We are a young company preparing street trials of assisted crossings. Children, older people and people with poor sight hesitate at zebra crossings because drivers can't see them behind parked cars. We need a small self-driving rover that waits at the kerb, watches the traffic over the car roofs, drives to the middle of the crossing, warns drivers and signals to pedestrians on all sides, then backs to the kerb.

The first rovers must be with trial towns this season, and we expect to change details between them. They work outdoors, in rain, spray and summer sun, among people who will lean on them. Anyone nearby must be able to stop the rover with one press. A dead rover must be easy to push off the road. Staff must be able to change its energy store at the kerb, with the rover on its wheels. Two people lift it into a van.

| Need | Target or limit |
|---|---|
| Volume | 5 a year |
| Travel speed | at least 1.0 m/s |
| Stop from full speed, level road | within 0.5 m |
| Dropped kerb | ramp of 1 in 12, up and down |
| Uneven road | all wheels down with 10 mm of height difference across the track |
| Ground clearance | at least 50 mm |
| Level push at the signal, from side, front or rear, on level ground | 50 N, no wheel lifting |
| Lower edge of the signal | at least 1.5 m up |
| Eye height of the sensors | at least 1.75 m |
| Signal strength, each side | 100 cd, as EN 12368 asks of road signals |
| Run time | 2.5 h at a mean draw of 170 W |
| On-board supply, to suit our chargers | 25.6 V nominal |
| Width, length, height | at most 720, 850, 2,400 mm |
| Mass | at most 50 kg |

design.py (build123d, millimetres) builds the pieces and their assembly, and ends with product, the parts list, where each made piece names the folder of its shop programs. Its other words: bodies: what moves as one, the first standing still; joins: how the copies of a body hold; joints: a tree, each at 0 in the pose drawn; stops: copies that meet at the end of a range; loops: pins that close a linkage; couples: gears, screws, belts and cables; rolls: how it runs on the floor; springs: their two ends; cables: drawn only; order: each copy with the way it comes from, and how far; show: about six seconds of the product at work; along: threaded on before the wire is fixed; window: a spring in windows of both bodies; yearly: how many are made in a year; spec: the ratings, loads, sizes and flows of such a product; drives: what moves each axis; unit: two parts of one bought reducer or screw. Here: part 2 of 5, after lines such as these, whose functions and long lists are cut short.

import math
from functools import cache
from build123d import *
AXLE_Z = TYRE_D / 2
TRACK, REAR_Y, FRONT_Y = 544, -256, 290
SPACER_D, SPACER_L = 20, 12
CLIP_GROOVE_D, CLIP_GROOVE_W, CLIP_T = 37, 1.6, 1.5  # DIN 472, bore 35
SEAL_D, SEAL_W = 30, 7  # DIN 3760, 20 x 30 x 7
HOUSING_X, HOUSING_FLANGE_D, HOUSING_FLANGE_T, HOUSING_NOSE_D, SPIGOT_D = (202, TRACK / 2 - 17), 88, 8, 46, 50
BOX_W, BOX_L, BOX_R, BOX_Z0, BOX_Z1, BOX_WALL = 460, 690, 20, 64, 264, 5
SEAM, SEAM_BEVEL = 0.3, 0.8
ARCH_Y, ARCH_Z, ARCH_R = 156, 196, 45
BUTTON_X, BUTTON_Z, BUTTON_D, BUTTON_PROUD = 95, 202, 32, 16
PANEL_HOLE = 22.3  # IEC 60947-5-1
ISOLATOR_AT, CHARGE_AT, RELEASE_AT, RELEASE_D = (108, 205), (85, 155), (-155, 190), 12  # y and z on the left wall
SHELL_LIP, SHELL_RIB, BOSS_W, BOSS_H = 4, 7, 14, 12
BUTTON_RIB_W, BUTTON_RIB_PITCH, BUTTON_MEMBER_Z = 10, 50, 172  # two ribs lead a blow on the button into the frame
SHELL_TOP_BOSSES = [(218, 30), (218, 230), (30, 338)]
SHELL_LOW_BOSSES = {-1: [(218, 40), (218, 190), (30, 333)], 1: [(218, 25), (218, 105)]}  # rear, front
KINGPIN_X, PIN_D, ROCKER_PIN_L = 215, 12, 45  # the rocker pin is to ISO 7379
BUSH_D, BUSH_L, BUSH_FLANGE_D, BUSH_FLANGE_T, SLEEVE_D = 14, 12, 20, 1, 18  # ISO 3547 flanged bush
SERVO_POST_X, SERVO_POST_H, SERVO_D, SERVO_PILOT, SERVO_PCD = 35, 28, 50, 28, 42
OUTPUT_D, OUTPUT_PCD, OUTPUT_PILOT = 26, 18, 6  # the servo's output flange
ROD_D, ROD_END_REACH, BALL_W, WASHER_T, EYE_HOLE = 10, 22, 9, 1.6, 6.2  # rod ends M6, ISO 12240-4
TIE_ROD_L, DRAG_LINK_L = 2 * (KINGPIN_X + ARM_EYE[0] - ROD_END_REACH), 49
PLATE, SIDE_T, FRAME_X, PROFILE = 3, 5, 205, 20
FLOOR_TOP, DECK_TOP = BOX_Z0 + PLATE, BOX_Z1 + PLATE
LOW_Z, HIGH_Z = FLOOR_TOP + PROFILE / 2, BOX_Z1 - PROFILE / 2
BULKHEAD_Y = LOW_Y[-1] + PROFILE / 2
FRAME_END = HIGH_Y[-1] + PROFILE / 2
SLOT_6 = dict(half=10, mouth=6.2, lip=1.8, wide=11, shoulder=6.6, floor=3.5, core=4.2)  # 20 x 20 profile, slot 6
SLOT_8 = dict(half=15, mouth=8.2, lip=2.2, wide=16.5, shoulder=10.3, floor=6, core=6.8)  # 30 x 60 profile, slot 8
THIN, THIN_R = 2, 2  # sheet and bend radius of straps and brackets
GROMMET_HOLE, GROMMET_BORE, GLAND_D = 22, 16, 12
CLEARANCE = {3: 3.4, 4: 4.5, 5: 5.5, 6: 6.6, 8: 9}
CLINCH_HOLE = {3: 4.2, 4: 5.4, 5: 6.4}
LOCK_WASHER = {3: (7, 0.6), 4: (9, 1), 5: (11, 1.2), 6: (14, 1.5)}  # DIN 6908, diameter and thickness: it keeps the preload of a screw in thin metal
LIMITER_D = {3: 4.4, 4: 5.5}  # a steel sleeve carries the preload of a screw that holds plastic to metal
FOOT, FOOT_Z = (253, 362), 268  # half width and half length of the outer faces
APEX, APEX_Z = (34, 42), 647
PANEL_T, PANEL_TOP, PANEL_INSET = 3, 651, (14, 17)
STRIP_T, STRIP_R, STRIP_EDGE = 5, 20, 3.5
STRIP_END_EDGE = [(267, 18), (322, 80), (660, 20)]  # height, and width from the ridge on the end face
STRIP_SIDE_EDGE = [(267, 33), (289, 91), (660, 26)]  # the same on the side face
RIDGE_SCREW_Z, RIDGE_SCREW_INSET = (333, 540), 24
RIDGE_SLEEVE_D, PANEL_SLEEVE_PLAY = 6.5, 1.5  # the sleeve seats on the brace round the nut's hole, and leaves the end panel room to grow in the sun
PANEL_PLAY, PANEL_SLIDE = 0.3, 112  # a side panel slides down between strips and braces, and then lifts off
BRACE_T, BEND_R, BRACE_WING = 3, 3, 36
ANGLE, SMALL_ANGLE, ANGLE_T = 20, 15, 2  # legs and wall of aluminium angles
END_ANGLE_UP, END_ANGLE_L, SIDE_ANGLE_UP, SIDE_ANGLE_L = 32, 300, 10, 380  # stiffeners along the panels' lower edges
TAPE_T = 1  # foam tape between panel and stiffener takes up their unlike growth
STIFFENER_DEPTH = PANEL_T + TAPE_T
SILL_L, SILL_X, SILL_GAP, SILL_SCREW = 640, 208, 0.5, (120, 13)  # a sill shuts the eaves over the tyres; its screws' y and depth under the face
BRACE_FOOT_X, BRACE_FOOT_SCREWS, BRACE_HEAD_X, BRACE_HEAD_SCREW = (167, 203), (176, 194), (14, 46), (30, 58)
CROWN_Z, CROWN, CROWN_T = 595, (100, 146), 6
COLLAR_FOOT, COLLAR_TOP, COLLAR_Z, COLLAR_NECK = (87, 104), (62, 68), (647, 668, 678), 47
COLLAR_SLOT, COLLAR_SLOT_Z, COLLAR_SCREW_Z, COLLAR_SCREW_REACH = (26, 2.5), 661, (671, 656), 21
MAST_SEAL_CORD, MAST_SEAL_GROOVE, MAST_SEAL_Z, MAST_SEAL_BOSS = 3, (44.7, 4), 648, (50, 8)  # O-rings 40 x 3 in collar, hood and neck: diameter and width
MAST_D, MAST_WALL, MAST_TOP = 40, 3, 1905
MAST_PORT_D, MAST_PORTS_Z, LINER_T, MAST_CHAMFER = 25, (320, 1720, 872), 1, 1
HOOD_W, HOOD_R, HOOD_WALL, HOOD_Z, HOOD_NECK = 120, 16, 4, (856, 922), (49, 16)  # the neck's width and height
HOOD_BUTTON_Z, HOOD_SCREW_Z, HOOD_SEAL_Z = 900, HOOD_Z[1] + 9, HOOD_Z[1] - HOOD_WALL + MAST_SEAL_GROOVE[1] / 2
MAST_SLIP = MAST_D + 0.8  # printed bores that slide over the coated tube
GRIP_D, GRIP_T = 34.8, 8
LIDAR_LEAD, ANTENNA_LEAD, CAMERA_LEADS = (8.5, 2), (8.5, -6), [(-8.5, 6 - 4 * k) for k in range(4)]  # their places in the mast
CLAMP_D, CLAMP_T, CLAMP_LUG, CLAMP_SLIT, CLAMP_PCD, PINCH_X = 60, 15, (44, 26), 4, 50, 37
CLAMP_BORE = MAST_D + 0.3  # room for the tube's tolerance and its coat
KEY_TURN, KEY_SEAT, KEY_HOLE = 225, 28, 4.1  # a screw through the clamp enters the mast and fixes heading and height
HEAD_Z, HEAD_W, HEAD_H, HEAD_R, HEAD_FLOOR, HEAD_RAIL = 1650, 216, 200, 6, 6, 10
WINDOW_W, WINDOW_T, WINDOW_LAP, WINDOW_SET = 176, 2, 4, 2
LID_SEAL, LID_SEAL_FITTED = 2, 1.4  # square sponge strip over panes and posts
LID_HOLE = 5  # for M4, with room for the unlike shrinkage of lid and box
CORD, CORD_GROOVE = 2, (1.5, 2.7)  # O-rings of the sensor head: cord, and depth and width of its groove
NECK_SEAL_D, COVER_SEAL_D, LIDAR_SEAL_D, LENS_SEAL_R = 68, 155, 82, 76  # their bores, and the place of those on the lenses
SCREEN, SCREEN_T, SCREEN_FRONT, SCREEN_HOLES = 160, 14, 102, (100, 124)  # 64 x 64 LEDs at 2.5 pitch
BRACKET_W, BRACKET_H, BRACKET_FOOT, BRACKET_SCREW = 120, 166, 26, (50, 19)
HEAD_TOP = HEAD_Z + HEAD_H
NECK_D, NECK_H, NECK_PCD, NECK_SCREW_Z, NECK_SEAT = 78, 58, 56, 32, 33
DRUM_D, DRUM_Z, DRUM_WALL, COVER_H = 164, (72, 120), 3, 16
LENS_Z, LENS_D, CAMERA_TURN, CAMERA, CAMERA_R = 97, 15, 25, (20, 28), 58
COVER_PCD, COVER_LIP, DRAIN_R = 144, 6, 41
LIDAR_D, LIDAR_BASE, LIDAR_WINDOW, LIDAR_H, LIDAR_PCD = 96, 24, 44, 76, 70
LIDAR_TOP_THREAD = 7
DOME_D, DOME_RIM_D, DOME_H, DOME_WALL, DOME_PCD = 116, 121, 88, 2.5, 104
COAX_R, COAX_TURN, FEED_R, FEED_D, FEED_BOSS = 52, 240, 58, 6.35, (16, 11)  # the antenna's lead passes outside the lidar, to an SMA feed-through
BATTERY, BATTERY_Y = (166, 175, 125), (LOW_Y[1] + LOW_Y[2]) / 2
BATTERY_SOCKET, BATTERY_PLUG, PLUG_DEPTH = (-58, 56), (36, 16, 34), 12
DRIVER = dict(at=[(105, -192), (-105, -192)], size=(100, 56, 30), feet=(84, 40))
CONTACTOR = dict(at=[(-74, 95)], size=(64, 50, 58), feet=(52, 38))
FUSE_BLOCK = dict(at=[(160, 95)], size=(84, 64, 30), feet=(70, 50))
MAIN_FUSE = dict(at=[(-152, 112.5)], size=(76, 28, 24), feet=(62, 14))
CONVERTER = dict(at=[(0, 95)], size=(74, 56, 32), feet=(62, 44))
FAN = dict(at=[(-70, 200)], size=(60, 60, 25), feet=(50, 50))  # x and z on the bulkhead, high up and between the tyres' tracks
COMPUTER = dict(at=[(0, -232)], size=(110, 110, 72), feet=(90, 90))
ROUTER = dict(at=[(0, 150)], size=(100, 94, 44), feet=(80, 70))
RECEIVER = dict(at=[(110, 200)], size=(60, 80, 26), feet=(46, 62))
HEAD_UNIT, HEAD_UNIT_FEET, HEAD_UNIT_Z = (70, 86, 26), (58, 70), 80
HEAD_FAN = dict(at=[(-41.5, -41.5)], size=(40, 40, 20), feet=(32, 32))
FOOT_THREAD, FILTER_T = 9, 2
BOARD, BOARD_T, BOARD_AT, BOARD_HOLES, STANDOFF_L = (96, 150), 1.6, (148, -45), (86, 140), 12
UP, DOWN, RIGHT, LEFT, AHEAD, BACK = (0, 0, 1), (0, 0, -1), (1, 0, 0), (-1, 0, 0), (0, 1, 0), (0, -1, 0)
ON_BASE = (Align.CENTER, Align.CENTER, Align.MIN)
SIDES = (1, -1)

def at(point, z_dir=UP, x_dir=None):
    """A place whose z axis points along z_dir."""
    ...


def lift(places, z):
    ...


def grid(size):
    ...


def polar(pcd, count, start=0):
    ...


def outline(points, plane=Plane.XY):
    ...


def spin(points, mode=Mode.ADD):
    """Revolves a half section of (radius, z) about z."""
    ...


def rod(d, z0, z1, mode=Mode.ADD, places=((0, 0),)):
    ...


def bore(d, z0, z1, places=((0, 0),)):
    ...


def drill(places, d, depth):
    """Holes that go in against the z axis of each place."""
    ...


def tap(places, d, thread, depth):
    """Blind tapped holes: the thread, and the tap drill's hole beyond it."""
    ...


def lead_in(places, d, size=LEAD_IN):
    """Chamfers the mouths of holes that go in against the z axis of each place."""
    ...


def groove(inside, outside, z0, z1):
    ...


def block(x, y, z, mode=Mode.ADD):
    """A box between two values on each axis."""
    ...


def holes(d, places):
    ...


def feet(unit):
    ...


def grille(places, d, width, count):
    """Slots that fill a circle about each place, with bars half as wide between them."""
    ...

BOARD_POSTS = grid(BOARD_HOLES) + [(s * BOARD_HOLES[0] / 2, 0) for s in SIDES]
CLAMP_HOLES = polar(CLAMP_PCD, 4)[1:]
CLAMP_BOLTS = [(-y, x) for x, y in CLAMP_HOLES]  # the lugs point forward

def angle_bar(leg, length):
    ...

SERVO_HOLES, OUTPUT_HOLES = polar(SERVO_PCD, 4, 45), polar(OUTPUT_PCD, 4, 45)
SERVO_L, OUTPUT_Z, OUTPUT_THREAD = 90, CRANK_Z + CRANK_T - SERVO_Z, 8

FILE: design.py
@cache
def make_servo():
    with BuildPart() as servo:
        rod(SERVO_D, 0, 46)  # gearbox and output encoder
        rod(36, 46, SERVO_L)  # motor and driver
        chamfer(servo.edges().filter_by(GeomType.CIRCLE).group_by(Axis.Z)[-1], 1.5)
        rod(SERVO_PILOT, -2, 0)
        block((-11, 11), (-24, -16), (52, 66))  # sockets for supply and bus
        bore(20.06, -2, 12)
        bore(24, 12, 18.2)
        bore(4, 0, 8, SERVO_HOLES)
    return servo.part


@cache
def make_servo_output():
    with BuildPart() as output:
        rod(23, 12.1, 18.1)
        rod(20, OUTPUT_Z, 13)
        rod(OUTPUT_D, OUTPUT_Z, -2.3)
        rod(OUTPUT_PILOT - 0.04, OUTPUT_Z - 3, OUTPUT_Z)
        bore(4, OUTPUT_Z, OUTPUT_Z + OUTPUT_THREAD, OUTPUT_HOLES)
    return output.part


ROD_THREAD = 16


def link_rod(length):
    with BuildPart() as link:
        rod(ROD_D, -length / 2, length / 2)
        tap([at((0, 0, s * length / 2), (0, 0, s)) for s in SIDES], 6, ROD_THREAD, ROD_THREAD + 4)
    return link.part


@cache
def make_tie_rod():
    return link_rod(TIE_ROD_L)


@cache
def make_drag_link():
    return link_rod(DRAG_LINK_L)


@cache
def make_rod_end():
    with BuildPart() as end:
        Cylinder(10, 6.75)
        with Locations(at((8, 0, 0), RIGHT)):
            Cylinder(3, 28, align=ON_BASE)
        Sphere(6.38, mode=Mode.SUBTRACT)
    return end.part


@cache
def make_rod_end_ball():
    with BuildPart() as ball:
        Sphere(6.35)
        Box(14, 14, BALL_W, mode=Mode.INTERSECT)
        Cylinder(3.02, BALL_W, mode=Mode.SUBTRACT)
    return ball.part


# ======== Shell
def shell_quarter(sy, button=False, ports=()):
    """The right rear (sy = -1) or right front (sy = 1) quarter of the black box."""
    x, y, gap = BOX_W / 2, BOX_L / 2, SEAM / 2
    inner = (BOX_W - 2 * BOX_WALL, BOX_L - 2 * BOX_WALL)
    with BuildPart() as shell:
        with BuildSketch(Plane.XY.offset(BOX_Z0)):
            RectangleRounded(BOX_W, BOX_L, BOX_R)
        extrude(amount=BOX_Z1 - BOX_Z0)
        block((gap, x), (sy * gap, sy * y), (BOX_Z0, BOX_Z1), Mode.INTERSECT)
        seams = shell.edges().filter_by(Axis.Z).filter_by(lambda e: min(e.center().X, abs(e.center().Y)) < SEAM < max(e.center().X, abs(e.center().Y)))
        chamfer(seams, SEAM_BEVEL)
        with BuildSketch(Plane.XY.offset(BOX_Z0)):
            RectangleRounded(*inner, BOX_R - BOX_WALL)
        extrude(amount=BOX_Z1 - BOX_Z0 - SHELL_LIP, mode=Mode.SUBTRACT)
        with BuildSketch(Plane.XY.offset(BOX_Z0)):
            RectangleRounded(inner[0] - 2 * SHELL_LIP, inner[1] - 2 * SHELL_LIP, BOX_R - BOX_WALL - SHELL_LIP)
        extrude(amount=BOX_Z1 - BOX_Z0, mode=Mode.SUBTRACT)
        ribs = (FLOOR_TOP + 1, BOX_Z1)
        block((inner[0] / 2 - SHELL_RIB, inner[0] / 2), (sy * gap, sy * BOX_WALL), ribs)
        block((gap, BOX_WALL), (sy * (inner[1] / 2 - SHELL_RIB), sy * inner[1] / 2), ribs)
        for top, spots in ((True, SHELL_TOP_BOSSES), (False, SHELL_LOW_BOSSES[sy])):
            z, way = (BOX_Z1, -1) if top else (FLOOR_TOP, 1)
            for bx, by in spots:
                out, wall = (RIGHT, inner[0] / 2 - bx) if bx > x / 2 else ((0, sy, 0), inner[1] / 2 - by)
                nose = min(BOSS_W / 2, wall + 3)
                side = Plane((bx, sy * by, z), out, Vector(out).cross(Vector(0, 0, way)))
                extrude(outline([(-nose, 0), (wall + 1, 0), (wall + 1, BOSS_H + nose + wall + 1), (-nose, BOSS_H)], side), BOSS_W / 2, both=True)
                drill([at((bx, sy * by, z), (0, 0, -way))], 5, 10)  # for an M4 insert
        if sy > 0:
            block((FRAME_X + SIDE_T + 1, x - 1), (BULKHEAD_Y + PLATE + 0.5, ARCH_Y), (BOX_Z0, BOX_Z1))  # shuts the bay beside the frame
            with BuildSketch(Plane.YZ):
                with Locations((ARCH_Y, ARCH_Z)):
                    RectangleRounded(BOX_L, BOX_L, ARCH_R, align=(Align.MIN, Align.MAX))
            extrude(amount=x, mode=Mode.SUBTRACT)
        else:
            drill([at((x, REAR_Y, AXLE_Z), RIGHT)], HOUSING_NOSE_D + 2, BOX_WALL)
        for place, d in ports:
            drill([at((x, *place), RIGHT)], d, BOX_WALL)
        if button:
            drill([at((BUTTON_X, -y, BUTTON_Z), BACK)], PANEL_HOLE, BOX_WALL)
            with Locations(*[(BUTTON_X + s * BUTTON_RIB_PITCH / 2, (SHELL_RIB - inner[1]) / 2, BUTTON_MEMBER_Z - PROFILE / 2) for s in SIDES]):
                Box(BUTTON_RIB_W, SHELL_RIB, BOX_Z1 - BUTTON_MEMBER_Z + PROFILE / 2, align=ON_BASE)
    return shell.part


@cache
def make_rear_right_shell():
    return shell_quarter(-1, button=True)


@cache
def make_rear_left_shell():
    return mirror(shell_quarter(-1, ports=[(RELEASE_AT, RELEASE_D + 0.3)]), Plane.YZ)


@cache
def make_front_right_shell():
    return shell_quarter(1)


@cache
def make_front_left_shell():
    return mirror(shell_quarter(1, ports=[(ISOLATOR_AT, PANEL_HOLE), (CHARGE_AT, PANEL_HOLE)]), Plane.YZ)


# ======== Pyramid: strip and brace are drawn at the rear right ridge
RISE = APEX_Z - FOOT_Z
END_FACE = Plane((0, -FOOT[1], FOOT_Z), RIGHT, (0, -RISE, FOOT[1] - APEX[1]))
SIDE_FACE = Plane((FOOT[0], 0, FOOT_Z), AHEAD, (RISE, 0, FOOT[0] - APEX[0]))
FOLD = END_FACE.z_dir.get_angle(SIDE_FACE.z_dir)
RIDGE_OUT = (END_FACE.z_dir + SIDE_FACE.z_dir).normalized()


def ridge(z):
    k = (z - FOOT_Z) / RISE
    return Vector(FOOT[0] + k * (APEX[0] - FOOT[0]), -FOOT[1] - k * (APEX[1] - FOOT[1]), z)


def on_face(face, z, inset):
    """The point of a face at height z, so far from the ridge."""
    return ridge(z) + (Vector(-inset, 0, 0) if face is END_FACE else Vector(0, inset, 0))


def flat_point(face, z, inset):
    p = face.to_local_coords(on_face(face, z, inset))
    return abs(p.X), p.Y


END_SCREWS = [at(on_face(END_FACE, z, RIDGE_SCREW_INSET), END_FACE.z_dir) for z in RIDGE_SCREW_Z]


def panel(face, inset, screws=()):
    edge = [flat_point(face, z, inset) for z in (FOOT_Z, PANEL_TOP)]
    with BuildPart() as sheet:
        with BuildSketch() as sketch:
            Polygon(*edge, *[(-u, v) for u, v in edge[::-1]], align=None)
            fillet(sketch.vertices(), 1.5)
            for u, v in screws:
                holes(RIDGE_SLEEVE_D + PANEL_SLEEVE_PLAY, [(s * u, v) for s in SIDES])
        extrude(amount=PANEL_T)
    return sheet.part


@cache
def make_end_panel():
    return panel(END_FACE, PANEL_INSET[0], [flat_point(END_FACE, z, RIDGE_SCREW_INSET) for z in RIDGE_SCREW_Z])


@cache
def make_side_panel():
    return panel(SIDE_FACE, PANEL_INSET[1])


@cache
def make_end_stiffener():
    with BuildPart() as angle:
        angle_bar(ANGLE, END_ANGLE_L)
    return angle.part


SIDE_ANGLE_HOLES = [at((SILL_SCREW[1] - STIFFENER_DEPTH, 0, s * SILL_SCREW[0]), BACK) for s in SIDES]


@cache
def make_side_stiffener():
    with BuildPart() as angle:
        angle_bar(SMALL_ANGLE, SIDE_ANGLE_L)
        drill(SIDE_ANGLE_HOLES, CLEARANCE[5], ANGLE_T)
    return angle.part


@cache
def make_end_tape():
    with BuildPart() as tape:
        block((0, ANGLE), (-TAPE_T, 0), (-END_ANGLE_L / 2, END_ANGLE_L / 2))
    return tape.part


@cache
def make_side_tape():
    with BuildPart() as tape:
        block((-TAPE_T, 0), (0, SMALL_ANGLE), (-SIDE_ANGLE_L / 2, SIDE_ANGLE_L / 2))
    return tape.part


# The sill's lip stands square to the side face, and lies on the stiffener's free leg
SILL_SLOPE = math.degrees(math.asin(SIDE_FACE.z_dir.Z))
SILL_LIP = Plane(SIDE_FACE.from_local_coords((0, SIDE_ANGLE_UP + ANGLE_T)), SIDE_FACE.z_dir, SIDE_FACE.y_dir)
SILL_TIP = -STIFFENER_DEPTH - ANGLE_T - SILL_GAP
SILL_KNEE = (DECK_TOP - SILL_LIP.origin.Z) / SILL_LIP.x_dir.Z
SILL_NUTS_AT = [SILL_LIP.location * Pos(-SILL_SCREW[1], s * SILL_SCREW[0], THIN) for s in SIDES]
SILL_HOLES = [(x, s * y) for x, y in SHELL_TOP_BOSSES if x > SILL_X for s in SIDES]


@cache
def make_sill():
    middle = THIN / 2
    knee, tip = (SILL_LIP.from_local_coords((u, 0, middle)) for u in (SILL_KNEE + middle * math.tan(math.radians(SILL_SLOPE / 2)), SILL_TIP))
    with BuildPart() as sill:
        with BuildSketch(Plane.XZ):
            with BuildLine() as line:
                FilletPolyline((SILL_X, knee.Z), (knee.X, knee.Z), (tip.X, tip.Z), radius=THIN_R + middle)
            trace(line.line, THIN)
        extrude(amount=SILL_L / 2, both=True)
        bore(CLEARANCE[4], DECK_TOP, DECK_TOP + THIN, SILL_HOLES)
        drill(SILL_NUTS_AT, CLINCH_HOLE[4], THIN)
    return sill.part


STRIP_PLANE = Plane(ridge(FOOT_Z), ridge(APEX_Z) - ridge(FOOT_Z), RIDGE_OUT)
STRIP_HOLES = [STRIP_PLANE.location.inverse() * p for p in END_SCREWS]
STRIP_TOP = Plane(STRIP_PLANE.location.inverse() * Pos(0, 0, PANEL_TOP))


def strip_outline():
    kite = [ridge(FOOT_Z), *[on_face(END_FACE, *p) for p in STRIP_END_EDGE], *[on_face(SIDE_FACE, *p) for p in STRIP_SIDE_EDGE[::-1]]]
    with BuildSketch() as shape:
        Polygon(*[(p.X, p.Y) for p in map(STRIP_PLANE.to_local_coords, kite)], align=None)
        fillet(shape.vertices().sort_by(Axis.X)[:5], 14)
    return shape.sketch


@cache
def make_ridge_strip():
    """The ridge is its x axis."""
    half = math.radians(FOLD / 2)
    with BuildPart() as strip:
        with BuildSketch(Plane.YZ.offset(-30)) as roof:
            for above, mode in ((STRIP_T, Mode.ADD), (0, Mode.SUBTRACT)):
                peak = above / math.cos(half)
                Polygon((0, peak), *[(s * 120, peak - 120 * math.tan(half)) for s in SIDES], align=None, mode=mode)
            fillet(roof.vertices().sort_by(Axis.Y)[-1], STRIP_R)
            fillet(roof.vertices().filter_by(lambda v: abs(v.X) < 0.1), STRIP_R - STRIP_T)
        extrude(amount=620)
        extrude(strip_outline(), 100, both=True, mode=Mode.INTERSECT)
        split(bisect_by=STRIP_TOP, keep=Keep.BOTTOM)
        skin = strip.faces().filter_by(lambda f: f.normal_at().Z > 0.8)
        rim = [e for f in skin for e in f.edges() if STRIP_TOP.to_local_coords(e.center()).Z < -0.1 and sum(e.is_same(o) for g in skin for o in g.edges()) == 1]
        fillet(rim, STRIP_EDGE)
        drill(lift(STRIP_HOLES, STRIP_T + 1), RIDGE_SLEEVE_D, STRIP_T + 2)
    return strip.part


@cache
def make_mirrored_ridge_strip():
    return mirror(make_ridge_strip(), Plane.XZ)


BRACE_PLANE = END_FACE.offset(-PANEL_T - BRACE_T)


def brace_layout():
    """The web under the end panel, and its three flanges: (from, to, angle, outline), each to the left of its line."""
    slope = math.degrees(math.asin(END_FACE.y_dir.Z))
    setback = lambda angle: BEND_R * math.tan(math.radians(angle / 2))
    knee = (-FRAME_END - BRACE_PLANE.origin.Y) / END_FACE.y_dir.Y
    neck = (CROWN_Z - BRACE_PLANE.origin.Z) / END_FACE.y_dir.Z
    low, high = knee + setback(90 - slope), neck - setback(slope)
    leg = BRACE_PLANE.from_local_coords((0, knee)).Z - setback(90 - slope) - HIGH_Z + PROFILE / 2
    reach = -BRACE_PLANE.from_local_coords((0, neck)).Y - setback(slope) - BRACE_HEAD_SCREW[1] + 10
    lean = math.atan2(FOOT[0] - APEX[0], RISE / END_FACE.y_dir.Z)
    inset = ((PANEL_T + BRACE_T + BEND_R) * math.tan(math.radians(FOLD / 2)) + PANEL_PLAY / math.sin(math.radians(FOLD))) / math.cos(lean)
    fold = [(FOOT[0] - inset - v * math.tan(lean), v) for v in (low + 14, high - 24)]
    tab = lambda width, length, cut: [(0, 0), (width, 0), (width, length - cut), (width - cut, length), (cut, length), (0, length - cut)]
    foot, head = [(x, low) for x in BRACE_FOOT_X], [(x, high) for x in BRACE_HEAD_X]
    flanges = [(foot[1], foot[0], 90 - slope, tab(math.dist(*foot), leg, 3)),
               (head[0], head[1], slope, tab(math.dist(*head), reach, 3)),
               (fold[1], fold[0], FOLD, tab(math.dist(*fold), BRACE_WING, 8))]
    return [*foot, *fold, *head[::-1]], flanges


def flange_planes(a, b, angle):
    """The plane at the start of a bend, and the plane of the flange beyond it."""
    start = BRACE_PLANE.location * Pos(*a) * Rot(0, 0, math.degrees(math.atan2(b[1] - a[1], b[0] - a[0])))
    return Plane(start), Plane(start * Pos(0, 0, -BEND_R) * Rot(-angle, 0, 0) * Pos(0, 0, BEND_R))


BRACE_FOOT_HOLES = [at((x, -FRAME_END - BRACE_T, HIGH_Z), BACK) for x in BRACE_FOOT_SCREWS]
BRACE_HEAD_HOLE = Pos(BRACE_HEAD_SCREW[0], -BRACE_HEAD_SCREW[1], CROWN_Z + BRACE_T)
BRACE_NUT_HOLES = [p * Pos(0, 0, -PANEL_T) for p in END_SCREWS]


@cache
def make_brace():
    web, flanges = brace_layout()
    with BuildPart() as brace:
        extrude(outline(web, BRACE_PLANE), BRACE_T, dir=BRACE_PLANE.z_dir)
        for a, b, angle, shape in flanges:
            start, beyond = flange_planes(a, b, angle)
            edge = outline([(0, 0), (math.dist(a, b), 0), (math.dist(a, b), BRACE_T), (0, BRACE_T)], Plane(start.origin, start.x_dir, -start.y_dir))
            revolve(edge, Axis(start.origin - start.z_dir * BEND_R, -start.x_dir), angle)
            extrude(outline(shape, beyond), BRACE_T, dir=beyond.z_dir)
        drill(BRACE_FOOT_HOLES + [BRACE_HEAD_HOLE], CLEARANCE[5], BRACE_T)
        drill(BRACE_NUT_HOLES, CLINCH_HOLE[4], BRACE_T)
    return brace.part


@cache
def make_mirrored_brace():
    return mirror(make_brace(), Plane.YZ)


CROWN_NUTS = grid([2 * v for v in BRACE_HEAD_SCREW])


@cache
def make_crown_plate():
    with BuildPart() as crown:
        with BuildSketch():
            RectangleRounded(*CROWN, 10)
            holes(MAST_D + 1, [(0, 0)])
            holes(CLEARANCE[4], CLAMP_BOLTS)
            holes(CLINCH_HOLE[5], CROWN_NUTS)
        extrude(amount=CROWN_T)
    return crown.part


COLLAR_SCREWS = [at((0, -MAST_D / 2, COLLAR_SCREW_Z[0]), BACK)] + [at((s * MAST_D / 2, 0, COLLAR_SCREW_Z[1]), (s, 0, 0)) for s in SIDES]
COLLAR_INSERTS = [p * Rot(180, 0, 0) for p in lift(COLLAR_SCREWS, 0.5)]


@cache
def make_apex_collar():
    foot_z, top_z, neck_z = COLLAR_Z
    size = lambda z, less=0: [a + (b - a) * (z - foot_z) / (top_z - foot_z) - less for a, b in zip(COLLAR_FOOT, COLLAR_TOP)]
    with BuildPart() as collar:
        for heights, less, mode in (((foot_z, top_z), 0, Mode.ADD), ((foot_z, PANEL_TOP + 0.8), 5, Mode.SUBTRACT)):
            for z in heights:
                with BuildSketch(Plane.XY.offset(z)):
                    RectangleRounded(*size(z, less), STRIP_R - less)
            loft(mode=mode)
        with Locations((0, 0, top_z)):
            Cone(COLLAR_TOP[0] / 2 - 2, COLLAR_NECK / 2, neck_z - top_z, align=ON_BASE)
        rod(MAST_SEAL_BOSS[0], MAST_SEAL_Z - MAST_SEAL_BOSS[1] / 2, top_z)
        bore(MAST_SLIP, CROWN_Z, neck_z)
        bore(MAST_SEAL_GROOVE[0], CROWN_Z, MAST_SEAL_Z + MAST_SEAL_CORD / 2)  # open below: the collar comes down over the ring
        lead_in([at((0, 0, MAST_SEAL_Z - MAST_SEAL_BOSS[1] / 2), DOWN)], MAST_SEAL_GROOVE[0], 1)
        for turn, width in zip((0, 90, 180, 270), size(COLLAR_SLOT_Z) * 2):
            with Locations(Rot(0, 0, turn) * Pos(width / 2, 0, COLLAR_SLOT_Z)):
                Box(6, *COLLAR_SLOT, mode=Mode.SUBTRACT)
        drill(lift(COLLAR_SCREWS, COLLAR_SCREW_REACH), 3.2, COLLAR_SCREW_REACH + 1)
        drill(lift(COLLAR_INSERTS, 2), 4, 6)  # for M3 inserts
    return collar.part


# ======== Mast and head
QUARTERS = [Rot(0, 0, 90 * k) for k in range(4)]
MAST_PORTS = [at((0, -MAST_D / 2, z - DECK_TOP), BACK) for z in MAST_PORTS_Z]
MAST_THREADS = [q * at((MAST_D / 2, 0, z - DECK_TOP), RIGHT) for z in (HEAD_TOP + NECK_SCREW_Z, HOOD_SCREW_Z) for q in QUARTERS]
CLAMPS = [Pos(0, 0, z) * Rot(0, 0, 90) for z in (DECK_TOP, CROWN_Z - CROWN_T - CLAMP_T, HEAD_Z + HEAD_FLOOR)]
CLAMP_KEY = Rot(0, 0, KEY_TURN) * at((KEY_SEAT, 0, CLAMP_T / 2), RIGHT)
KEY_SCREWS = [c * CLAMP_KEY for c in CLAMPS[::2]]
MAST_KEY_HOLES = [Pos(0, 0, -DECK_TOP) * p for p in lift(KEY_SCREWS, MAST_D / 2 - KEY_SEAT)]


@cache
def make_mast():
    with BuildPart() as mast:
        rod(MAST_D, 0, MAST_TOP - DECK_TOP)
        chamfer(mast.edges().filter_by(GeomType.CIRCLE), MAST_CHAMFER)  # leads clamps and O-rings on
        bore(MAST_D - 2 * MAST_WALL, 0, MAST_TOP - DECK_TOP)
        drill(MAST_PORTS, MAST_PORT_D, MAST_D / 2)
        drill(MAST_THREADS, 3, 2 * MAST_WALL)
        drill(MAST_KEY_HOLES, KEY_HOLE, 2 * MAST_WALL)
    return mast.part


@cache
def make_port_liner():
    # A strip laid round the port; it is drawn as a closed ring on the tube, whose axis is z
    port, inside = at((0, -MAST_D, 0), AHEAD), MAST_D - 2 * MAST_WALL
    with BuildPart() as liner:
        with Locations(port):
            Cylinder(MAST_PORT_D / 2 + 1.5, MAST_D, align=ON_BASE)
        rod(MAST_D + 2 * LINER_T, -MAST_D, MAST_D, Mode.INTERSECT)
        bore(inside - 2 * LINER_T, -MAST_D, MAST_D)
        add(Pos(0, 0, DECK_TOP - MAST_PORTS_Z[0]) * make_mast(), mode=Mode.SUBTRACT)
        drill([port * Rot(180, 0, 0)], MAST_PORT_D - 2 * LINER_T, MAST_D)
    return liner.part


@cache
def make_loom_grip():
    """The mast squeezes its slits shut on the leads that hang from it."""
    with BuildPart() as grip:
        with BuildSketch():
            Circle(GRIP_D / 2)
            holes(5, [LIDAR_LEAD])
            holes(2.8, [ANTENNA_LEAD])
            with Locations((CAMERA_LEADS[0][0], 0)):
                SlotCenterToCenter(math.dist(CAMERA_LEADS[0], CAMERA_LEADS[-1]), 2.8, rotation=90, mode=Mode.SUBTRACT)
            with Locations(*[Pos(*lead) for lead in (LIDAR_LEAD, ANTENNA_LEAD)], Pos(CAMERA_LEADS[0][0], 0) * Rot(0, 0, 180)):
                Rectangle(GRIP_D / 2, 0.8, align=(Align.MIN, Align.CENTER), mode=Mode.SUBTRACT)
        extrude(amount=GRIP_T)
    return grip.part


HOOD_BUTTONS = [q * at((0, -HOOD_W / 2, HOOD_BUTTON_Z), BACK) for q in QUARTERS]
HOOD_SCREWS = [q * at((HOOD_NECK[0] / 2, 0, HOOD_SCREW_Z), RIGHT) for q in QUARTERS]
HOOD_POSTS = grid((100, 100))
HOOD_INSERTS = [at((x, y, HOOD_Z[0]), DOWN) for x, y in HOOD_POSTS]


@cache
def make_button_hood():
    (low, high), inner = HOOD_Z, HOOD_W - 2 * HOOD_WALL
    with BuildPart() as hood:
        with BuildSketch(Plane.XY.offset(low)):
            RectangleRounded(HOOD_W, HOOD_W, HOOD_R)
        extrude(amount=high - low)
        fillet(hood.edges().group_by(Axis.Z)[-1], 3)
        with BuildSketch(Plane.XY.offset(low)):
            RectangleRounded(inner, inner, HOOD_R - HOOD_WALL)
        extrude(amount=high - low - HOOD_WALL, mode=Mode.SUBTRACT)
        with BuildSketch(Plane.XY.offset(high)):
            RectangleRounded(HOOD_NECK[0], HOOD_NECK[0], 8)
        extrude(amount=HOOD_NECK[1])
        rod(10, low, high - 1, places=HOOD_POSTS)
        bore(MAST_SLIP, low, high + HOOD_NECK[1])
        bore(MAST_SEAL_GROOVE[0], low, HOOD_SEAL_Z + MAST_SEAL_CORD / 2)  # open below: the hood comes down over the ring
        lead_in([at((0, 0, high - HOOD_WALL), DOWN)], MAST_SEAL_GROOVE[0], 1)
        drill(HOOD_BUTTONS, PANEL_HOLE, HOOD_WALL)
        drill(HOOD_SCREWS, CLEARANCE[3], (HOOD_NECK[0] - MAST_D) / 2)
        drill(HOOD_INSERTS, 4, 7)  # for M3 inserts
    return hood.part


@cache
def make_hood_plate():
    with BuildPart() as plate:
        with BuildSketch():
            RectangleRounded(HOOD_W, HOOD_W, HOOD_R)
            holes(MAST_SLIP, [(0, 0)])
            holes(CLEARANCE[3], HOOD_POSTS)
        extrude(amount=PLATE)
    return plate.part


PINCH_SEAT = at((PINCH_X, CLAMP_LUG[1] / 2, CLAMP_T / 2), AHEAD)


def clamp_outline():
    with BuildSketch() as sketch:
        Circle(CLAMP_D / 2)
        Rectangle(*CLAMP_LUG, align=(Align.MIN, Align.CENTER))
        fillet(sketch.vertices().filter_by(lambda v: 0 < v.X < CLAMP_D / 2), 6.5)
        fillet(sketch.vertices().group_by(Axis.X)[-1], 2)
        with Locations(Rot(0, 0, KEY_TURN) * Pos(KEY_SEAT, 0)):
            Rectangle(CLAMP_D, CLAMP_D, align=(Align.MIN, Align.CENTER), mode=Mode.SUBTRACT)
    return sketch.sketch

@cache
def make_mast_clamp():
    with BuildPart() as clamp:
        extrude(clamp_outline(), CLAMP_T)
        bore(CLAMP_BORE, 0, CLAMP_T)
        block((0, CLAMP_LUG[0]), (-CLAMP_SLIT / 2, CLAMP_SLIT / 2), (0, CLAMP_T), Mode.SUBTRACT)
        bore(4, 0, CLAMP_T, CLAMP_HOLES)
        drill([PINCH_SEAT], 5, CLAMP_LUG[1])
        drill([PINCH_SEAT], CLEARANCE[5], CLAMP_LUG[1] / 2)
        drill([CLAMP_KEY], 4, KEY_SEAT / 2)
    return clamp.part


POST = (HEAD_W - WINDOW_W) / 2
POST_SCREWS = grid((HEAD_W - POST - 4, HEAD_W - POST - 4))
PANE = (WINDOW_W + 2 * WINDOW_LAP, HEAD_H - 2 * HEAD_FLOOR - LID_SEAL_FITTED)
PANE_FRONT = HEAD_W / 2 - WINDOW_SET
BRACKET_FACE = SCREEN_FRONT - SCREEN_T
BRACKET_BOLTS = [q * Pos(s * BRACKET_SCREW[0], BRACKET_SCREW[1] - BRACKET_FACE) for q in QUARTERS for s in SIDES]


def head_rail():
    """A floor or roof of the signal box with its rim."""
    with BuildSketch() as plan:
        RectangleRounded(HEAD_W, HEAD_W, HEAD_R)
    extrude(plan.sketch, HEAD_RAIL)
    block(*[(-SCREEN_FRONT + 1, SCREEN_FRONT - 1)] * 2, (HEAD_FLOOR, HEAD_RAIL), Mode.SUBTRACT)
    bore(MAST_SLIP, 0, HEAD_FLOOR)


def pane_line(width):
    """A band that runs all round the box, in line with the panes."""
    side, corner = 2 * PANE_FRONT - WINDOW_T, HEAD_R - WINDOW_SET - WINDOW_T / 2
    with BuildSketch() as band:
        RectangleRounded(side + width, side + width, corner + width / 2)
        RectangleRounded(side - width, side - width, corner - width / 2, mode=Mode.SUBTRACT)
    return band.sketch


def pane_grooves():
    with Locations(*[q * Pos(0, WINDOW_T / 2 - PANE_FRONT, HEAD_FLOOR) for q in QUARTERS]):
        Box(PANE[0] + 2, WINDOW_T + 0.5, HEAD_H, align=ON_BASE, mode=Mode.SUBTRACT)


@cache
def make_signal_box():
    with BuildPart() as box:
        head_rail()
        with BuildSketch():
            RectangleRounded(HEAD_W, HEAD_W, HEAD_R)
            Rectangle(WINDOW_W, HEAD_W, mode=Mode.SUBTRACT)
            Rectangle(HEAD_W, WINDOW_W, mode=Mode.SUBTRACT)
        extrude(amount=HEAD_H - HEAD_RAIL)
        extrude(Pos(0, 0, HEAD_FLOOR) * pane_line(WINDOW_T), PANE[1])  # a tongue on each post presses the lid's seal
        pane_grooves()
        bore(LIMITER_D[4], 0, HEAD_FLOOR, CLAMP_BOLTS)
        bore(CLEARANCE[3], 0, HEAD_FLOOR, feet(HEAD_FAN))
        vents = grille(grid([2 * v for v in HEAD_FAN["at"][0]]), 37, 4, 5)  # air comes in under the fan and leaves by the other three
        extrude(vents, HEAD_FLOOR, mode=Mode.SUBTRACT)
        drill([p * Pos(0, 0, HEAD_FLOOR) for p in BRACKET_BOLTS], 4, 5)  # for M3 inserts
        drill([Pos(x, y, HEAD_H - HEAD_RAIL) for x, y in POST_SCREWS], 5, 12)  # for M4 inserts
    return box.part


NECK_BOLTS = polar(NECK_PCD, 4, 45)


@cache
def make_signal_lid():
    """Drawn upside down."""
    with BuildPart() as lid:
        head_rail()
        rod(POST - 7, 0, HEAD_RAIL, places=POST_SCREWS)
        extrude(Pos(0, 0, HEAD_FLOOR) * pane_line(WINDOW_T + 0.5), HEAD_RAIL, mode=Mode.SUBTRACT)
        bore(LID_HOLE, 0, HEAD_RAIL, POST_SCREWS)
        bore(CLEARANCE[4], 0, HEAD_RAIL, NECK_BOLTS)
    return lid.part


@cache
def make_lid_seal():
    with BuildPart() as seal:
        extrude(pane_line(LID_SEAL), LID_SEAL)
    return seal.part


@cache
def make_window():
    with BuildPart() as pane:
        with BuildSketch():
            RectangleRounded(*PANE, 2)
        extrude(amount=WINDOW_T)
    return pane.part


SCREEN_Z = HEAD_H / 2 - HEAD_FLOOR
BRACKET_HOLES = [(x, SCREEN_Z + z) for x, z in grid(SCREEN_HOLES)] + [(x, HEAD_UNIT_Z + z) for x, z in grid(HEAD_UNIT_FEET)]
BRACKET_PORT, BRACKET_PORT_Z = (70, 22), 145
SCREEN_SOCKETS = (-20, 2, 22)  # data in, supply, data out


def bracket_openings():
    with BuildSketch() as openings:
        with Locations(*BRACKET_HOLES):
            Circle(CLEARANCE[3] / 2)
        with Locations((0, BRACKET_PORT_Z)):
            RectangleRounded(*BRACKET_PORT, 5)  # the screen's sockets
        with Locations((0, HEAD_UNIT_Z)):
            RectangleRounded(44, 90, 8)
    return openings.sketch


@cache
def make_screen_bracket():
    """The screen lies against y = 0, and the foot points to +y."""
    middle = THIN / 2
    with BuildPart() as bracket:
        with BuildSketch(Plane.YZ):
            with BuildLine() as line:
                FilletPolyline((BRACKET_FOOT, middle), (middle, middle), (middle, BRACKET_H), radius=THIN_R + middle)
            trace(line.line, THIN)
        extrude(amount=BRACKET_W / 2, both=True)
        extrude(Plane.XZ * bracket_openings(), -THIN, mode=Mode.SUBTRACT)
        bore(CLEARANCE[3], 0, THIN, [(s * BRACKET_SCREW[0], BRACKET_SCREW[1]) for s in SIDES])
    return bracket.part


@cache
def make_screen():
    """An LED matrix module, its back on z = 0."""
    with BuildPart() as screen:
        Box(SCREEN, SCREEN, SCREEN_T, align=ON_BASE)
        block((-40, 40), (-68, 68), (0, 8), Mode.SUBTRACT)
        port = BRACKET_PORT_Z - SCREEN_Z
        for x, width in zip(SCREEN_SOCKETS, (20, 12, 20)):
            block((x - width / 2, x + width / 2), (port - 4, port + 4), (-4, 8))
        bore(3, 0, 7, grid(SCREEN_HOLES))
    return screen.part


CAMERA_WAYS = [Rot(0, 0, CAMERA_TURN) * q for q in QUARTERS]
CAMERA_PAD = LENS_Z - CAMERA[1] / 2
CAMERA_BOLTS = [w * at((CAMERA_R, s * 9, CAMERA_PAD - 12), DOWN) for w in CAMERA_WAYS for s in SIDES]
COVER_BOLTS = polar(COVER_PCD, 4, CAMERA_TURN + 45)
COVER_SEAT = COVER_LIP + 1
LENS_SEALS = [w * at((LENS_SEAL_R, 0, LENS_Z), RIGHT) for w in CAMERA_WAYS]
NECK_SCREWS = [q * at((NECK_SEAT, 0, NECK_SCREW_Z), RIGHT) for q in QUARTERS]


@cache
def make_camera_housing():
    r, neck, mast = DRUM_D / 2, NECK_D / 2, MAST_SLIP / 2
    with BuildPart() as housing:
        spin([(mast, 0), (neck, 0), (neck, NECK_H), (r, DRUM_Z[0]), (r, DRUM_Z[1]), (r - DRUM_WALL, DRUM_Z[1]), (r - DRUM_WALL, DRUM_Z[0] + DRUM_WALL), (neck - 2, NECK_H + DRUM_WALL), (mast, NECK_H + DRUM_WALL)])
        fillet(housing.edges().filter_by(GeomType.CIRCLE).filter_by(lambda e: abs(e.center().Z - DRUM_Z[0]) < 0.1), 2)
        with Locations(*[w * Pos(CAMERA_R, 0, DRUM_Z[0] - 2) for w in CAMERA_WAYS]):
            Box(CAMERA[0] - 4, CAMERA[1], CAMERA_PAD - DRUM_Z[0] + 2, align=ON_BASE)
        with Locations(*[w * Pos(CAMERA_R, 0, DRUM_Z[0] - 3.5) * Rot(0, -18, 0) for w in CAMERA_WAYS]):
            Box(CAMERA[0] - 3, CAMERA[1], 7)  # the pads' roots in the cone
        with Locations(*[Rot(0, 0, 45) * w * Pos(COVER_PCD / 2 + 1.5, 0, DRUM_Z[0] + 1) for w in CAMERA_WAYS]):
            Box(13, 10, DRUM_Z[1] - DRUM_Z[0] - 1 - COVER_SEAT, align=ON_BASE)
        drill([Pos(x, y, DRUM_Z[1] - COVER_SEAT) for x, y in COVER_BOLTS], 4, 8)  # for M3 inserts
        with Locations(*LENS_SEALS):
            Cylinder(LENS_D / 2 + 4.5, 7)
            Cylinder(LENS_D / 2 + CORD_GROOVE[0], CORD_GROOVE[1], mode=Mode.SUBTRACT)
            Cylinder(LENS_D / 2 + 0.3, 14, mode=Mode.SUBTRACT)
        lead_in([Pos(0, 0, DRUM_Z[1])], DRUM_D - 2 * DRUM_WALL, 0.8)
        rod(MAST_SLIP + 5, NECK_H, NECK_H + DRUM_WALL + 6)  # a dam round the mast: what gets in leaves by two drains
        bore(MAST_SLIP, 0, DRUM_Z[0])
        bore(3, NECK_H, DRUM_Z[0], polar(2 * DRAIN_R, 2, CAMERA_TURN + 45))
        bore(MAST_SEAL_GROOVE[0], 0, MAST_SEAL_GROOVE[1])  # the lid shuts this groove
        groove(NECK_SEAL_D, NECK_SEAL_D + 2 * CORD_GROOVE[1], 0, CORD_GROOVE[0])
        drill(CAMERA_BOLTS, CLEARANCE[3], 13)
        drill([p * Pos(0, 0, 15) for p in CAMERA_BOLTS], 6.5, 15)
        for seat in NECK_SCREWS:
            with BuildSketch(Plane(seat.position, UP, Plane(seat).z_dir)):
                SlotOverall(28, 12)
            extrude(amount=neck, mode=Mode.SUBTRACT)
            with BuildSketch(Plane(seat.position, UP, Plane(seat).z_dir)):
                SlotOverall(8, CLEARANCE[3])  # takes up the height at which the signal box is clamped
            extrude(amount=mast - NECK_SEAT - 1, mode=Mode.SUBTRACT)
        bore(5, 0, 10, NECK_BOLTS)  # for M4 inserts
    return housing.part


LIDAR_BOLTS = polar(LIDAR_PCD, 4, 45)
COVER_T, COVER_SPOT, SEAL_WASHER_T = 4, 4, 0.5
FEED_AT = polar(2 * FEED_R, 1, COAX_TURN)


@cache
def make_camera_cover():
    r, lip, top = DRUM_D / 2, DRUM_D / 2 - DRUM_WALL - 0.3, LIDAR_D / 2 + 1
    with BuildPart() as cover:
        spin([(12, COVER_H), (top, COVER_H), (r, 2), (r, 0), (lip, 0), (lip, 0.5 - COVER_LIP), (lip - 0.5, -COVER_LIP), (lip - 3.2, -COVER_LIP), (lip - 3.2, 0), (top - 2, COVER_H - COVER_T), (12, COVER_H - COVER_T)])
        rod(10, -COVER_SEAT, COVER_SPOT, places=COVER_BOLTS)
        rod(FEED_BOSS[0], COVER_H - FEED_BOSS[1], COVER_H, places=FEED_AT)
        groove(COVER_SEAL_D, DRUM_D, *[(s * CORD_GROOVE[1] - COVER_LIP) / 2 for s in (-1, 1)])
        groove(LIDAR_SEAL_D, LIDAR_SEAL_D + 2 * CORD_GROOVE[1], COVER_H - CORD_GROOVE[0], COVER_H)
        bore(CLEARANCE[3], -COVER_SEAT, COVER_H, COVER_BOLTS)
        bore(7.4, COVER_SPOT - 2, COVER_H, COVER_BOLTS)
        bore(LIMITER_D[4], 0, COVER_H, LIDAR_BOLTS)
        bore(FEED_D + 0.25, 0, COVER_H, FEED_AT)
    return cover.part


FEED_ENDS, SMA_PITCH = (-18, 10), round(25.4 / 36, 3)


@cache
def make_feed_through():
    """An SMA coupler; the O-ring under its flange is left out"""
    with BuildPart() as coupler:
        with BuildSketch():
            RegularPolygon(4.75, 6, major_radius=False)
        extrude(amount=2.5)
        rod(FEED_D, *FEED_ENDS)
    return coupler.part


@cache
def make_camera():
    """It looks along x, and stands on z = 0."""
    depth, size = CAMERA
    with BuildPart() as camera:
        Box(depth, size, size, align=ON_BASE)
        chamfer(camera.edges().filter_by(Axis.X), 1.5)
        with Locations(at((0, 0, size / 2), RIGHT)):
            Cylinder(LENS_D / 2, DRUM_D / 2 - CAMERA_R + 0.5, align=ON_BASE)
        chamfer(camera.edges().group_by(Axis.X)[-1], 0.5)
        with Locations(at((0, 0, size / 2), LEFT)):
            Cylinder(4, depth / 2 + 5, align=ON_BASE)  # coaxial socket
        bore(3, 0, 6, [(0, s * 9) for s in SIDES])
    return camera.part


@cache
def make_lidar():
    with BuildPart() as lidar:
        rod(LIDAR_D, 0, LIDAR_BASE)
        rod(LIDAR_D - 20, LIDAR_BASE, LIDAR_H - 1)  # scanner
        rod(LIDAR_D, LIDAR_BASE + LIDAR_WINDOW, LIDAR_H)
        rod(14, -8, 0)  # M12 socket
        bore(4, 0, 8, LIDAR_BOLTS)
        bore(3, LIDAR_H - LIDAR_TOP_THREAD, LIDAR_H, LIDAR_BOLTS)
    return lidar.part


@cache
def make_lidar_window():
    with BuildPart() as window:
        rod(LIDAR_D - 2, LIDAR_BASE, LIDAR_BASE + LIDAR_WINDOW)
        bore(LIDAR_D - 7, 0, LIDAR_H)
    return window.part


DOME_BOLTS = polar(DOME_PCD, 3, 90)


@cache
def make_dome_plate():
    with BuildPart() as plate:
        with BuildSketch():
            Circle(DOME_D / 2 - 0.4)
            holes(LIMITER_D[3], LIDAR_BOLTS)
            holes(CLEARANCE[3], DOME_BOLTS)
            with Locations(Rot(0, 0, COAX_TURN) * Pos(DOME_D / 2, 0)):  # the antenna's lead is laid in from the edge
                SlotCenterToCenter(DOME_D - 2 * COAX_R, CLEARANCE[3], mode=Mode.SUBTRACT)
        extrude(amount=PLATE)
    return plate.part


@cache
def make_dome():
    r, waist = DOME_D / 2, DOME_H - DOME_D / 2
    with BuildPart() as dome:
        for radius, mode in ((r, Mode.ADD), (r - DOME_WALL, Mode.SUBTRACT)):
            with BuildSketch(Plane.XZ):
                with BuildLine():
                    Polyline((0, waist + radius), (0, PLATE), (radius, PLATE), (radius, waist))
                    CenterArc((0, waist), radius, 0, 90)
                make_face()
            revolve(axis=Axis.Z, mode=mode)
        spin([(r, -1), (DOME_RIM_D / 2, -1), (DOME_RIM_D / 2, PLATE), (r - 1, PLATE + 7), (r - 1, PLATE), (r, PLATE)])  # drip rim
        rod(9, PLATE, PLATE + 10, places=DOME_BOLTS)
        bore(4, PLATE, PLATE + 7, DOME_BOLTS)  # for M3 inserts
    return dome.part


@cache
def make_antenna():
    with BuildPart() as antenna:
        rod(56, 0, 12)
        with Locations((0, 0, 12)):
            Cone(22, 16, 48, align=ON_BASE)
        fillet(antenna.edges().group_by(Axis.Z)[-1], 8)
    return antenna.part


def case(size, pattern, d=4, radius=3):
    with BuildSketch() as plan:
        RectangleRounded(size[0], size[1], radius)
    extrude(plan.sketch, size[2])
    bore(d, 0, FOOT_THREAD, grid(pattern))


def fins(size, count, depth, y=0, length=None):
    with Locations((0, y, size[2])), GridLocations(6, 0, count, 1):
        Box(3, length or size[1], 2 * depth, mode=Mode.SUBTRACT)


POLE_H, STRIP_Y = 10, 20
CONTACTOR_STUD, FUSE_STUD, MAIN_STUD, FUSE_PITCH, FUSE_OUT, CONVERTER_STRIP = 13, 32, 15, 12, 22, 30


@cache
def make_battery():
    with BuildPart() as battery:
        Box(*BATTERY, align=ON_BASE)
        fillet(battery.edges(), 4)
        block((-72, 48), (-45, 25), (BATTERY[2] - 32, BATTERY[2]), Mode.SUBTRACT)
        block((-72, 48), (-19, -1), (BATTERY[2] - 10, BATTERY[2]))  # a sunk handle
        with Locations((*BATTERY_SOCKET, BATTERY[2] - PLUG_DEPTH)):
            Box(BATTERY_PLUG[0] + 0.1, BATTERY_PLUG[1] + 0.1, PLUG_DEPTH, align=ON_BASE, mode=Mode.SUBTRACT)
    return battery.part


@cache
def make_battery_plug():
    with BuildPart() as plug:
        Box(*BATTERY_PLUG, align=ON_BASE)
        chamfer(plug.edges().filter_by(Plane.XY), 1)
    return plug.part


@cache
def make_motor_driver():
    size = DRIVER["size"]
    with BuildPart() as driver:
        case(size, DRIVER["feet"])
        fins(size, 13, 8, length=22)
        for s in SIDES:  # terminal strips
            block((-42, 42), (s * STRIP_Y - 5, s * STRIP_Y + 5), (size[2], size[2] + POLE_H))
    return driver.part


def fan(unit, hole):
    # Frame and impeller are drawn as one
    side, _, height = unit["size"]
    with BuildPart() as part:
        with BuildSketch():
            RectangleRounded(side, side, 4)
            holes(hole, grid(unit["feet"]))
            holes(side - 3, [(0, 0)])
        extrude(amount=height)
        rod(0.44 * side, 0, height - 2)
        with Locations(*QUARTERS[:2]):
            Box(side - 2, 3, 2, align=ON_BASE)
        with Locations(*[Rot(0, 0, 360 * k / 7) * Pos(0.31 * side, 0, height / 2) * Rot(40, 0, 0) for k in range(7)]):
            Box(side / 4, 0.3 * side, 1)
    return part.part


@cache
def make_fan():
    return fan(FAN, 4.3)


@cache
def make_head_fan():
    return fan(HEAD_FAN, 3.4)


@cache
def make_fan_filter():
    with BuildPart() as mesh:
        with BuildSketch():
            RectangleRounded(*FAN["size"][:2], 4)
            holes(CLEARANCE[4], grid(FAN["feet"]))
        extrude(amount=FILTER_T)
        with Locations(*[Pos(0, 10 * k - 26, FILTER_T + 4.5) * Rot(45, 0, 0) for k in range(6)]):  # louvres that shed spray; the mat slides out behind them
            Box(40, 1.2, 14)
    return mesh.part


@cache
def make_contactor():
    size = CONTACTOR["size"]
    with BuildPart() as contactor:
        case((*size[:2], 10), CONTACTOR["feet"])
        rod(46, 10, size[2])
        rod(10, size[2], size[2] + POLE_H, places=[(0, s * CONTACTOR_STUD) for s in SIDES])
        block((20, 30), (-6, 6), (10, 24))  # coil socket
    return contactor.part


@cache
def make_fuse_block():
    size = FUSE_BLOCK["size"]
    with BuildPart() as fuses:
        case(size, FUSE_BLOCK["feet"], radius=6)
        with Locations((0, 0, size[2])), GridLocations(FUSE_PITCH, 0, 3, 1):
            Box(5, 19, 8, align=ON_BASE)  # blade fuses
            with Locations((0, -FUSE_OUT)):
                Box(10, 12, POLE_H, align=ON_BASE)  # two-pole outlets
        rod(10, size[2], size[2] + POLE_H, places=[(s * FUSE_STUD, 0) for s in SIDES])
    return fuses.part


@cache
def make_fuse_holder():
    size = MAIN_FUSE["size"]
    with BuildPart() as holder:
        case(size, MAIN_FUSE["feet"], radius=5)
        rod(10, size[2], size[2] + POLE_H, places=[(s * MAIN_STUD, 0) for s in SIDES])
        block((-9, 9), (-6, 6), (size[2], size[2] + 7))
    return holder.part


@cache
def make_converter():
    size = CONVERTER["size"]
    with BuildPart() as converter:
        case(size, CONVERTER["feet"])
        fins(size, 7, 10)
        block((CONVERTER_STRIP - 5, CONVERTER_STRIP + 5), (-20, 20), (size[2], size[2] + POLE_H))  # terminal strip
    return converter.part


@cache
def make_computer():
    size = COMPUTER["size"]
    with BuildPart() as computer:
        case(size, COMPUTER["feet"], radius=5)
        fins(size, 15, 20)
        block((-48, 48), (size[1] / 2, size[1] / 2 + 4), (8, 46))  # sockets
    return computer.part


@cache
def make_router():
    size = ROUTER["size"]
    with BuildPart() as router:
        case(size, ROUTER["feet"])
        block((-44, 44), (-size[1] / 2 - 4, -size[1] / 2), (8, 36))  # sockets
        rod(10, size[2], size[2] + 110, places=[(x, 34) for x in (-36, -12, 12, 36)])  # 5G and Wi-Fi aerials
    return router.part


@cache
def make_receiver():
    size = RECEIVER["size"]
    with BuildPart() as receiver:
        case(size, RECEIVER["feet"])
        block((-20, 20), (-size[1] / 2 - 4, -size[1] / 2), (7, 19))  # sockets
    return receiver.part


@cache
def make_head_converter():
    with BuildPart() as converter:
        case(HEAD_UNIT, HEAD_UNIT_FEET, 3)
        fins(HEAD_UNIT, 7, 8)
    return converter.part


@cache
def make_screen_controller():
    with BuildPart() as controller:
        case(HEAD_UNIT, HEAD_UNIT_FEET, 3)
        block((-24, 24), (-20, 20), (HEAD_UNIT[2], HEAD_UNIT[2] + 3))
    return controller.part


@cache
def make_control_board():
    with BuildPart() as board:
        with BuildSketch():
            Rectangle(*BOARD)
            holes(3.2, BOARD_POSTS)
        extrude(amount=BOARD_T)
    return board.part


PANEL_THREAD, PANEL_NECK, PANEL_DEPTH = 22, 16, 34


def panel_body(bezel_d, bezel_h):
    """A unit for a 22 mm panel hole: its bezel on z = 0, its threaded neck below."""
    spin([(0, bezel_h), (bezel_d / 2 - 1.5, bezel_h), (bezel_d / 2, bezel_h - 1.5), (bezel_d / 2, 0), (PANEL_THREAD / 2, 0), (PANEL_THREAD / 2, -PANEL_NECK), (10, -PANEL_NECK), (10, -PANEL_DEPTH), (0, -PANEL_DEPTH)])


@cache
def make_stop_button():
    with BuildPart() as button:
        panel_body(30, 5)
        rod(20, 5, BUTTON_PROUD - 8)
    return button.part


@cache
def make_stop_button_cap():
    with BuildPart() as cap:
        spin([(0, BUTTON_PROUD), (BUTTON_D / 2, BUTTON_PROUD), (BUTTON_D / 2, BUTTON_PROUD - 6), (BUTTON_D / 2 - 3, BUTTON_PROUD - 8), (0, BUTTON_PROUD - 8)])
        fillet(cap.edges().group_by(Axis.Z)[-1], 2.5)
    return cap.part


@cache
def make_isolator():
    with BuildPart() as switch:
        panel_body(38, 8)
        block((-4, 4), (-17, 17), (8, 22))  # knob
    return switch.part


@cache
def make_charge_socket():
    with BuildPart() as socket:
        panel_body(30, 6)
        rod(24, 6, 12)  # dust cap
    return socket.part


RELEASE_NECK, RELEASE_DEPTH = 14, 34


@cache
def make_release_body():
    with BuildPart() as body:
        rod(20, 0, 4)
        rod(RELEASE_D, -RELEASE_NECK, 0)
        rod(9, -RELEASE_DEPTH, -RELEASE_NECK)
        bore(6.06, 4 - RELEASE_DEPTH, 4)
        bore(2, -RELEASE_DEPTH, 0)
    return body.part


@cache
def make_release_knob():
    """Pulled, it locks with a quarter turn; that turn is left out"""
    with BuildPart() as knob:
        spin([(0, 20), (15, 20), (15, 14), (5, 11), (5, 4), (3, 4), (3, 6 - RELEASE_DEPTH), (0, 6 - RELEASE_DEPTH)])
        fillet(knob.edges().group_by(Axis.Z)[-1], 2.5)
    return knob.part


# ======== Standard parts
def screw(d, length, head, key):
    with BuildPart() as part:
        tip = min(0.12 * d, 0.6)
        spin([(0, -length), (d / 2 - tip, -length), (d / 2, tip - length), (d / 2, 0), *head, (0, head[-1][1])])
        with BuildSketch(Plane.XY.offset(head[-1][1])):
            RegularPolygon(key / 2, 6, major_radius=False)
        extrude(amount=-0.55 * (head[-1][1] or d), mode=Mode.SUBTRACT)
    return part.part


@cache
def cap_screw(d, length):
    """ISO 4762"""
    r = {3: 5.5, 4: 7, 5: 8.5, 6: 10, 8: 13}[d] / 2
    return screw(d, length, [(r, 0), (r, 0.9 * d), (r - 0.1 * d, d)], {3: 2.5, 4: 3, 5: 4, 6: 5, 8: 6}[d])


@cache
def button_screw(d, length):
    """ISO 7380"""
    r, h = 0.95 * d, 0.55 * d
    return screw(d, length, [(r, 0), (r, 0.15 * h), (0.9 * r, 0.4 * h), (0.7 * r, 0.75 * h), (0.42 * r, h)], {3: 2, 4: 2.5, 5: 3}[d])


@cache
def washer_screw(d, length, kind=button_screw):
    """DIN 6900-5: a screw with a captive conical washer, which bears on z = 0. The washer is drawn pressed flat, and as one with the screw"""
    (outside, thick), plain = LOCK_WASHER[d], kind(d, length)
    with BuildPart() as part:
        rod(outside, 0, thick)
        with Locations((0, 0, thick)):
            add(plain)
    return part.part


@cache
def set_screw(d, length):
    """ISO 4026"""
    return screw(d, length, [(d / 2 - 0.2, 0)], d / 2)


@cache
def shoulder_screw(length):
    """ISO 7379, shoulder 12, thread M10"""
    with BuildPart() as part:
        spin([(0, 9), (8, 9), (9, 8), (9, 0), (PIN_D / 2 - 0.015, 0), (PIN_D / 2 - 0.015, -length), (5, -length), (5, -length - 15), (4, -length - 16), (0, -length - 16)])
        with BuildSketch(Plane.XY.offset(9)):
            RegularPolygon(3, 6, major_radius=False)
        extrude(amount=-5, mode=Mode.SUBTRACT)
    return part.part


@cache
def nut(d, flats, height, collar=0):
    with BuildPart() as part:
        with BuildSketch():
            RegularPolygon(flats / 2, 6, major_radius=False)
        extrude(amount=height)
        if collar:
            rod(0.94 * flats, height, height + collar)
        bore(d, 0, height + collar)
    return part.part


def lock_nut(d):
    """ISO 10511"""
    return nut(d, *{3: (5.5, 2.4, 1.6), 4: (7, 3.2, 1.8), 6: (10, 5.2, 1.8), 10: (16, 8.4, 3), 12: (18, 10.8, 3.6)}[d])


@cache
def ring(inside, outside, z0, z1):
    with BuildPart() as part:
        rod(outside, z0, z1)
        bore(inside, z0, z1)
    return part.part


def insert(d, length):
    return ring(d, d + 1, -length, 0)


SLEEVES = {"Ridge": (CLEARANCE[4], RIDGE_SLEEVE_D, STRIP_T + PANEL_T), "Box": (CLEARANCE[4], LIMITER_D[4], HEAD_FLOOR),
           "Cover": (CLEARANCE[4], LIMITER_D[4], COVER_T), "Dome plate": (CLEARANCE[3], LIMITER_D[3], PLATE)}  # bore, diameter and length


def limiter(inside, outside, length):
    """A compression limiter under the head of a screw, drawn as fitted and without its slit"""
    return ring(inside, outside, -length, 0)


@cache
def clinch_nut(d):
    with BuildPart() as part:
        rod({4: 7.9, 5: 8.7}[d], 0, 2)
        rod(CLINCH_HOLE[d], -0.9, 0)
        bore(d, -0.9, 2)
    return part.part


SLOT_NUT_T = {5: 5, 6: 7.5}


@cache
def slot_nut(d):
    """The profile's face is z = 0, and the slot runs along x."""
    slot = {5: SLOT_6, 6: SLOT_8}[d]
    neck, wide, under = slot["mouth"] / 2 - 0.2, slot["wide"] / 2 - 0.4, -slot["lip"]
    taper = slot["shoulder"] - slot["half"]
    side = [(neck, -0.5), (neck, under), (wide, under), (wide, taper), (wide - SLOT_NUT_T[d] - taper, -SLOT_NUT_T[d])]
    with BuildPart() as part:
        extrude(outline(side + [(-y, z) for y, z in side[::-1]], Plane.YZ), d + 1, both=True)
        bore(d, -10, 0)
    return part.part


@cache
def make_flanged_bush():
    with BuildPart() as bush:
        rod(BUSH_FLANGE_D, 0, BUSH_FLANGE_T)
        rod(BUSH_D, BUSH_FLANGE_T - BUSH_L, 0)
        bore(PIN_D + 0.04, -BUSH_L, BUSH_FLANGE_T)
    return bush.part


@cache
def make_circlip():
    with BuildPart() as clip:
        with BuildSketch():
            Circle(CLIP_GROOVE_D / 2 - 0.05)
            with Locations((1, 0)):
                Circle(CLIP_GROOVE_D / 2 - 2.6, mode=Mode.SUBTRACT)
            Rectangle(CLIP_GROOVE_D, 9, align=(Align.MIN, Align.CENTER), mode=Mode.SUBTRACT)
        extrude(amount=CLIP_T)
    return clip.part


@cache
def make_shaft_seal():
    with BuildPart() as seal:
        r, lip = SEAL_D / 2, SPACER_D / 2
        spin([(r, 0), (r, SEAL_W), (lip + 0.6, SEAL_W), (lip, 2), (lip + 1.6, 1.5), (lip + 2, SEAL_W - 1.5), (r - 1.5, SEAL_W - 1.5), (r - 1.5, 0)])
    return seal.part


@cache
def parallel_key(size):
    with BuildPart() as key:
        with BuildSketch():
            SlotOverall(size[1] - 0.1, size[0])
        extrude(amount=size[0])
    return key.part


@cache
def make_grommet():
    with BuildPart() as grommet:
        r, b = GROMMET_HOLE / 2, GROMMET_BORE / 2
        spin([(b, -2), (r + 1, -2), (r + 2, 0), (r, 0), (r, PLATE), (r + 2, PLATE), (r + 1, PLATE + 2), (b, PLATE + 2)])
    return grommet.part
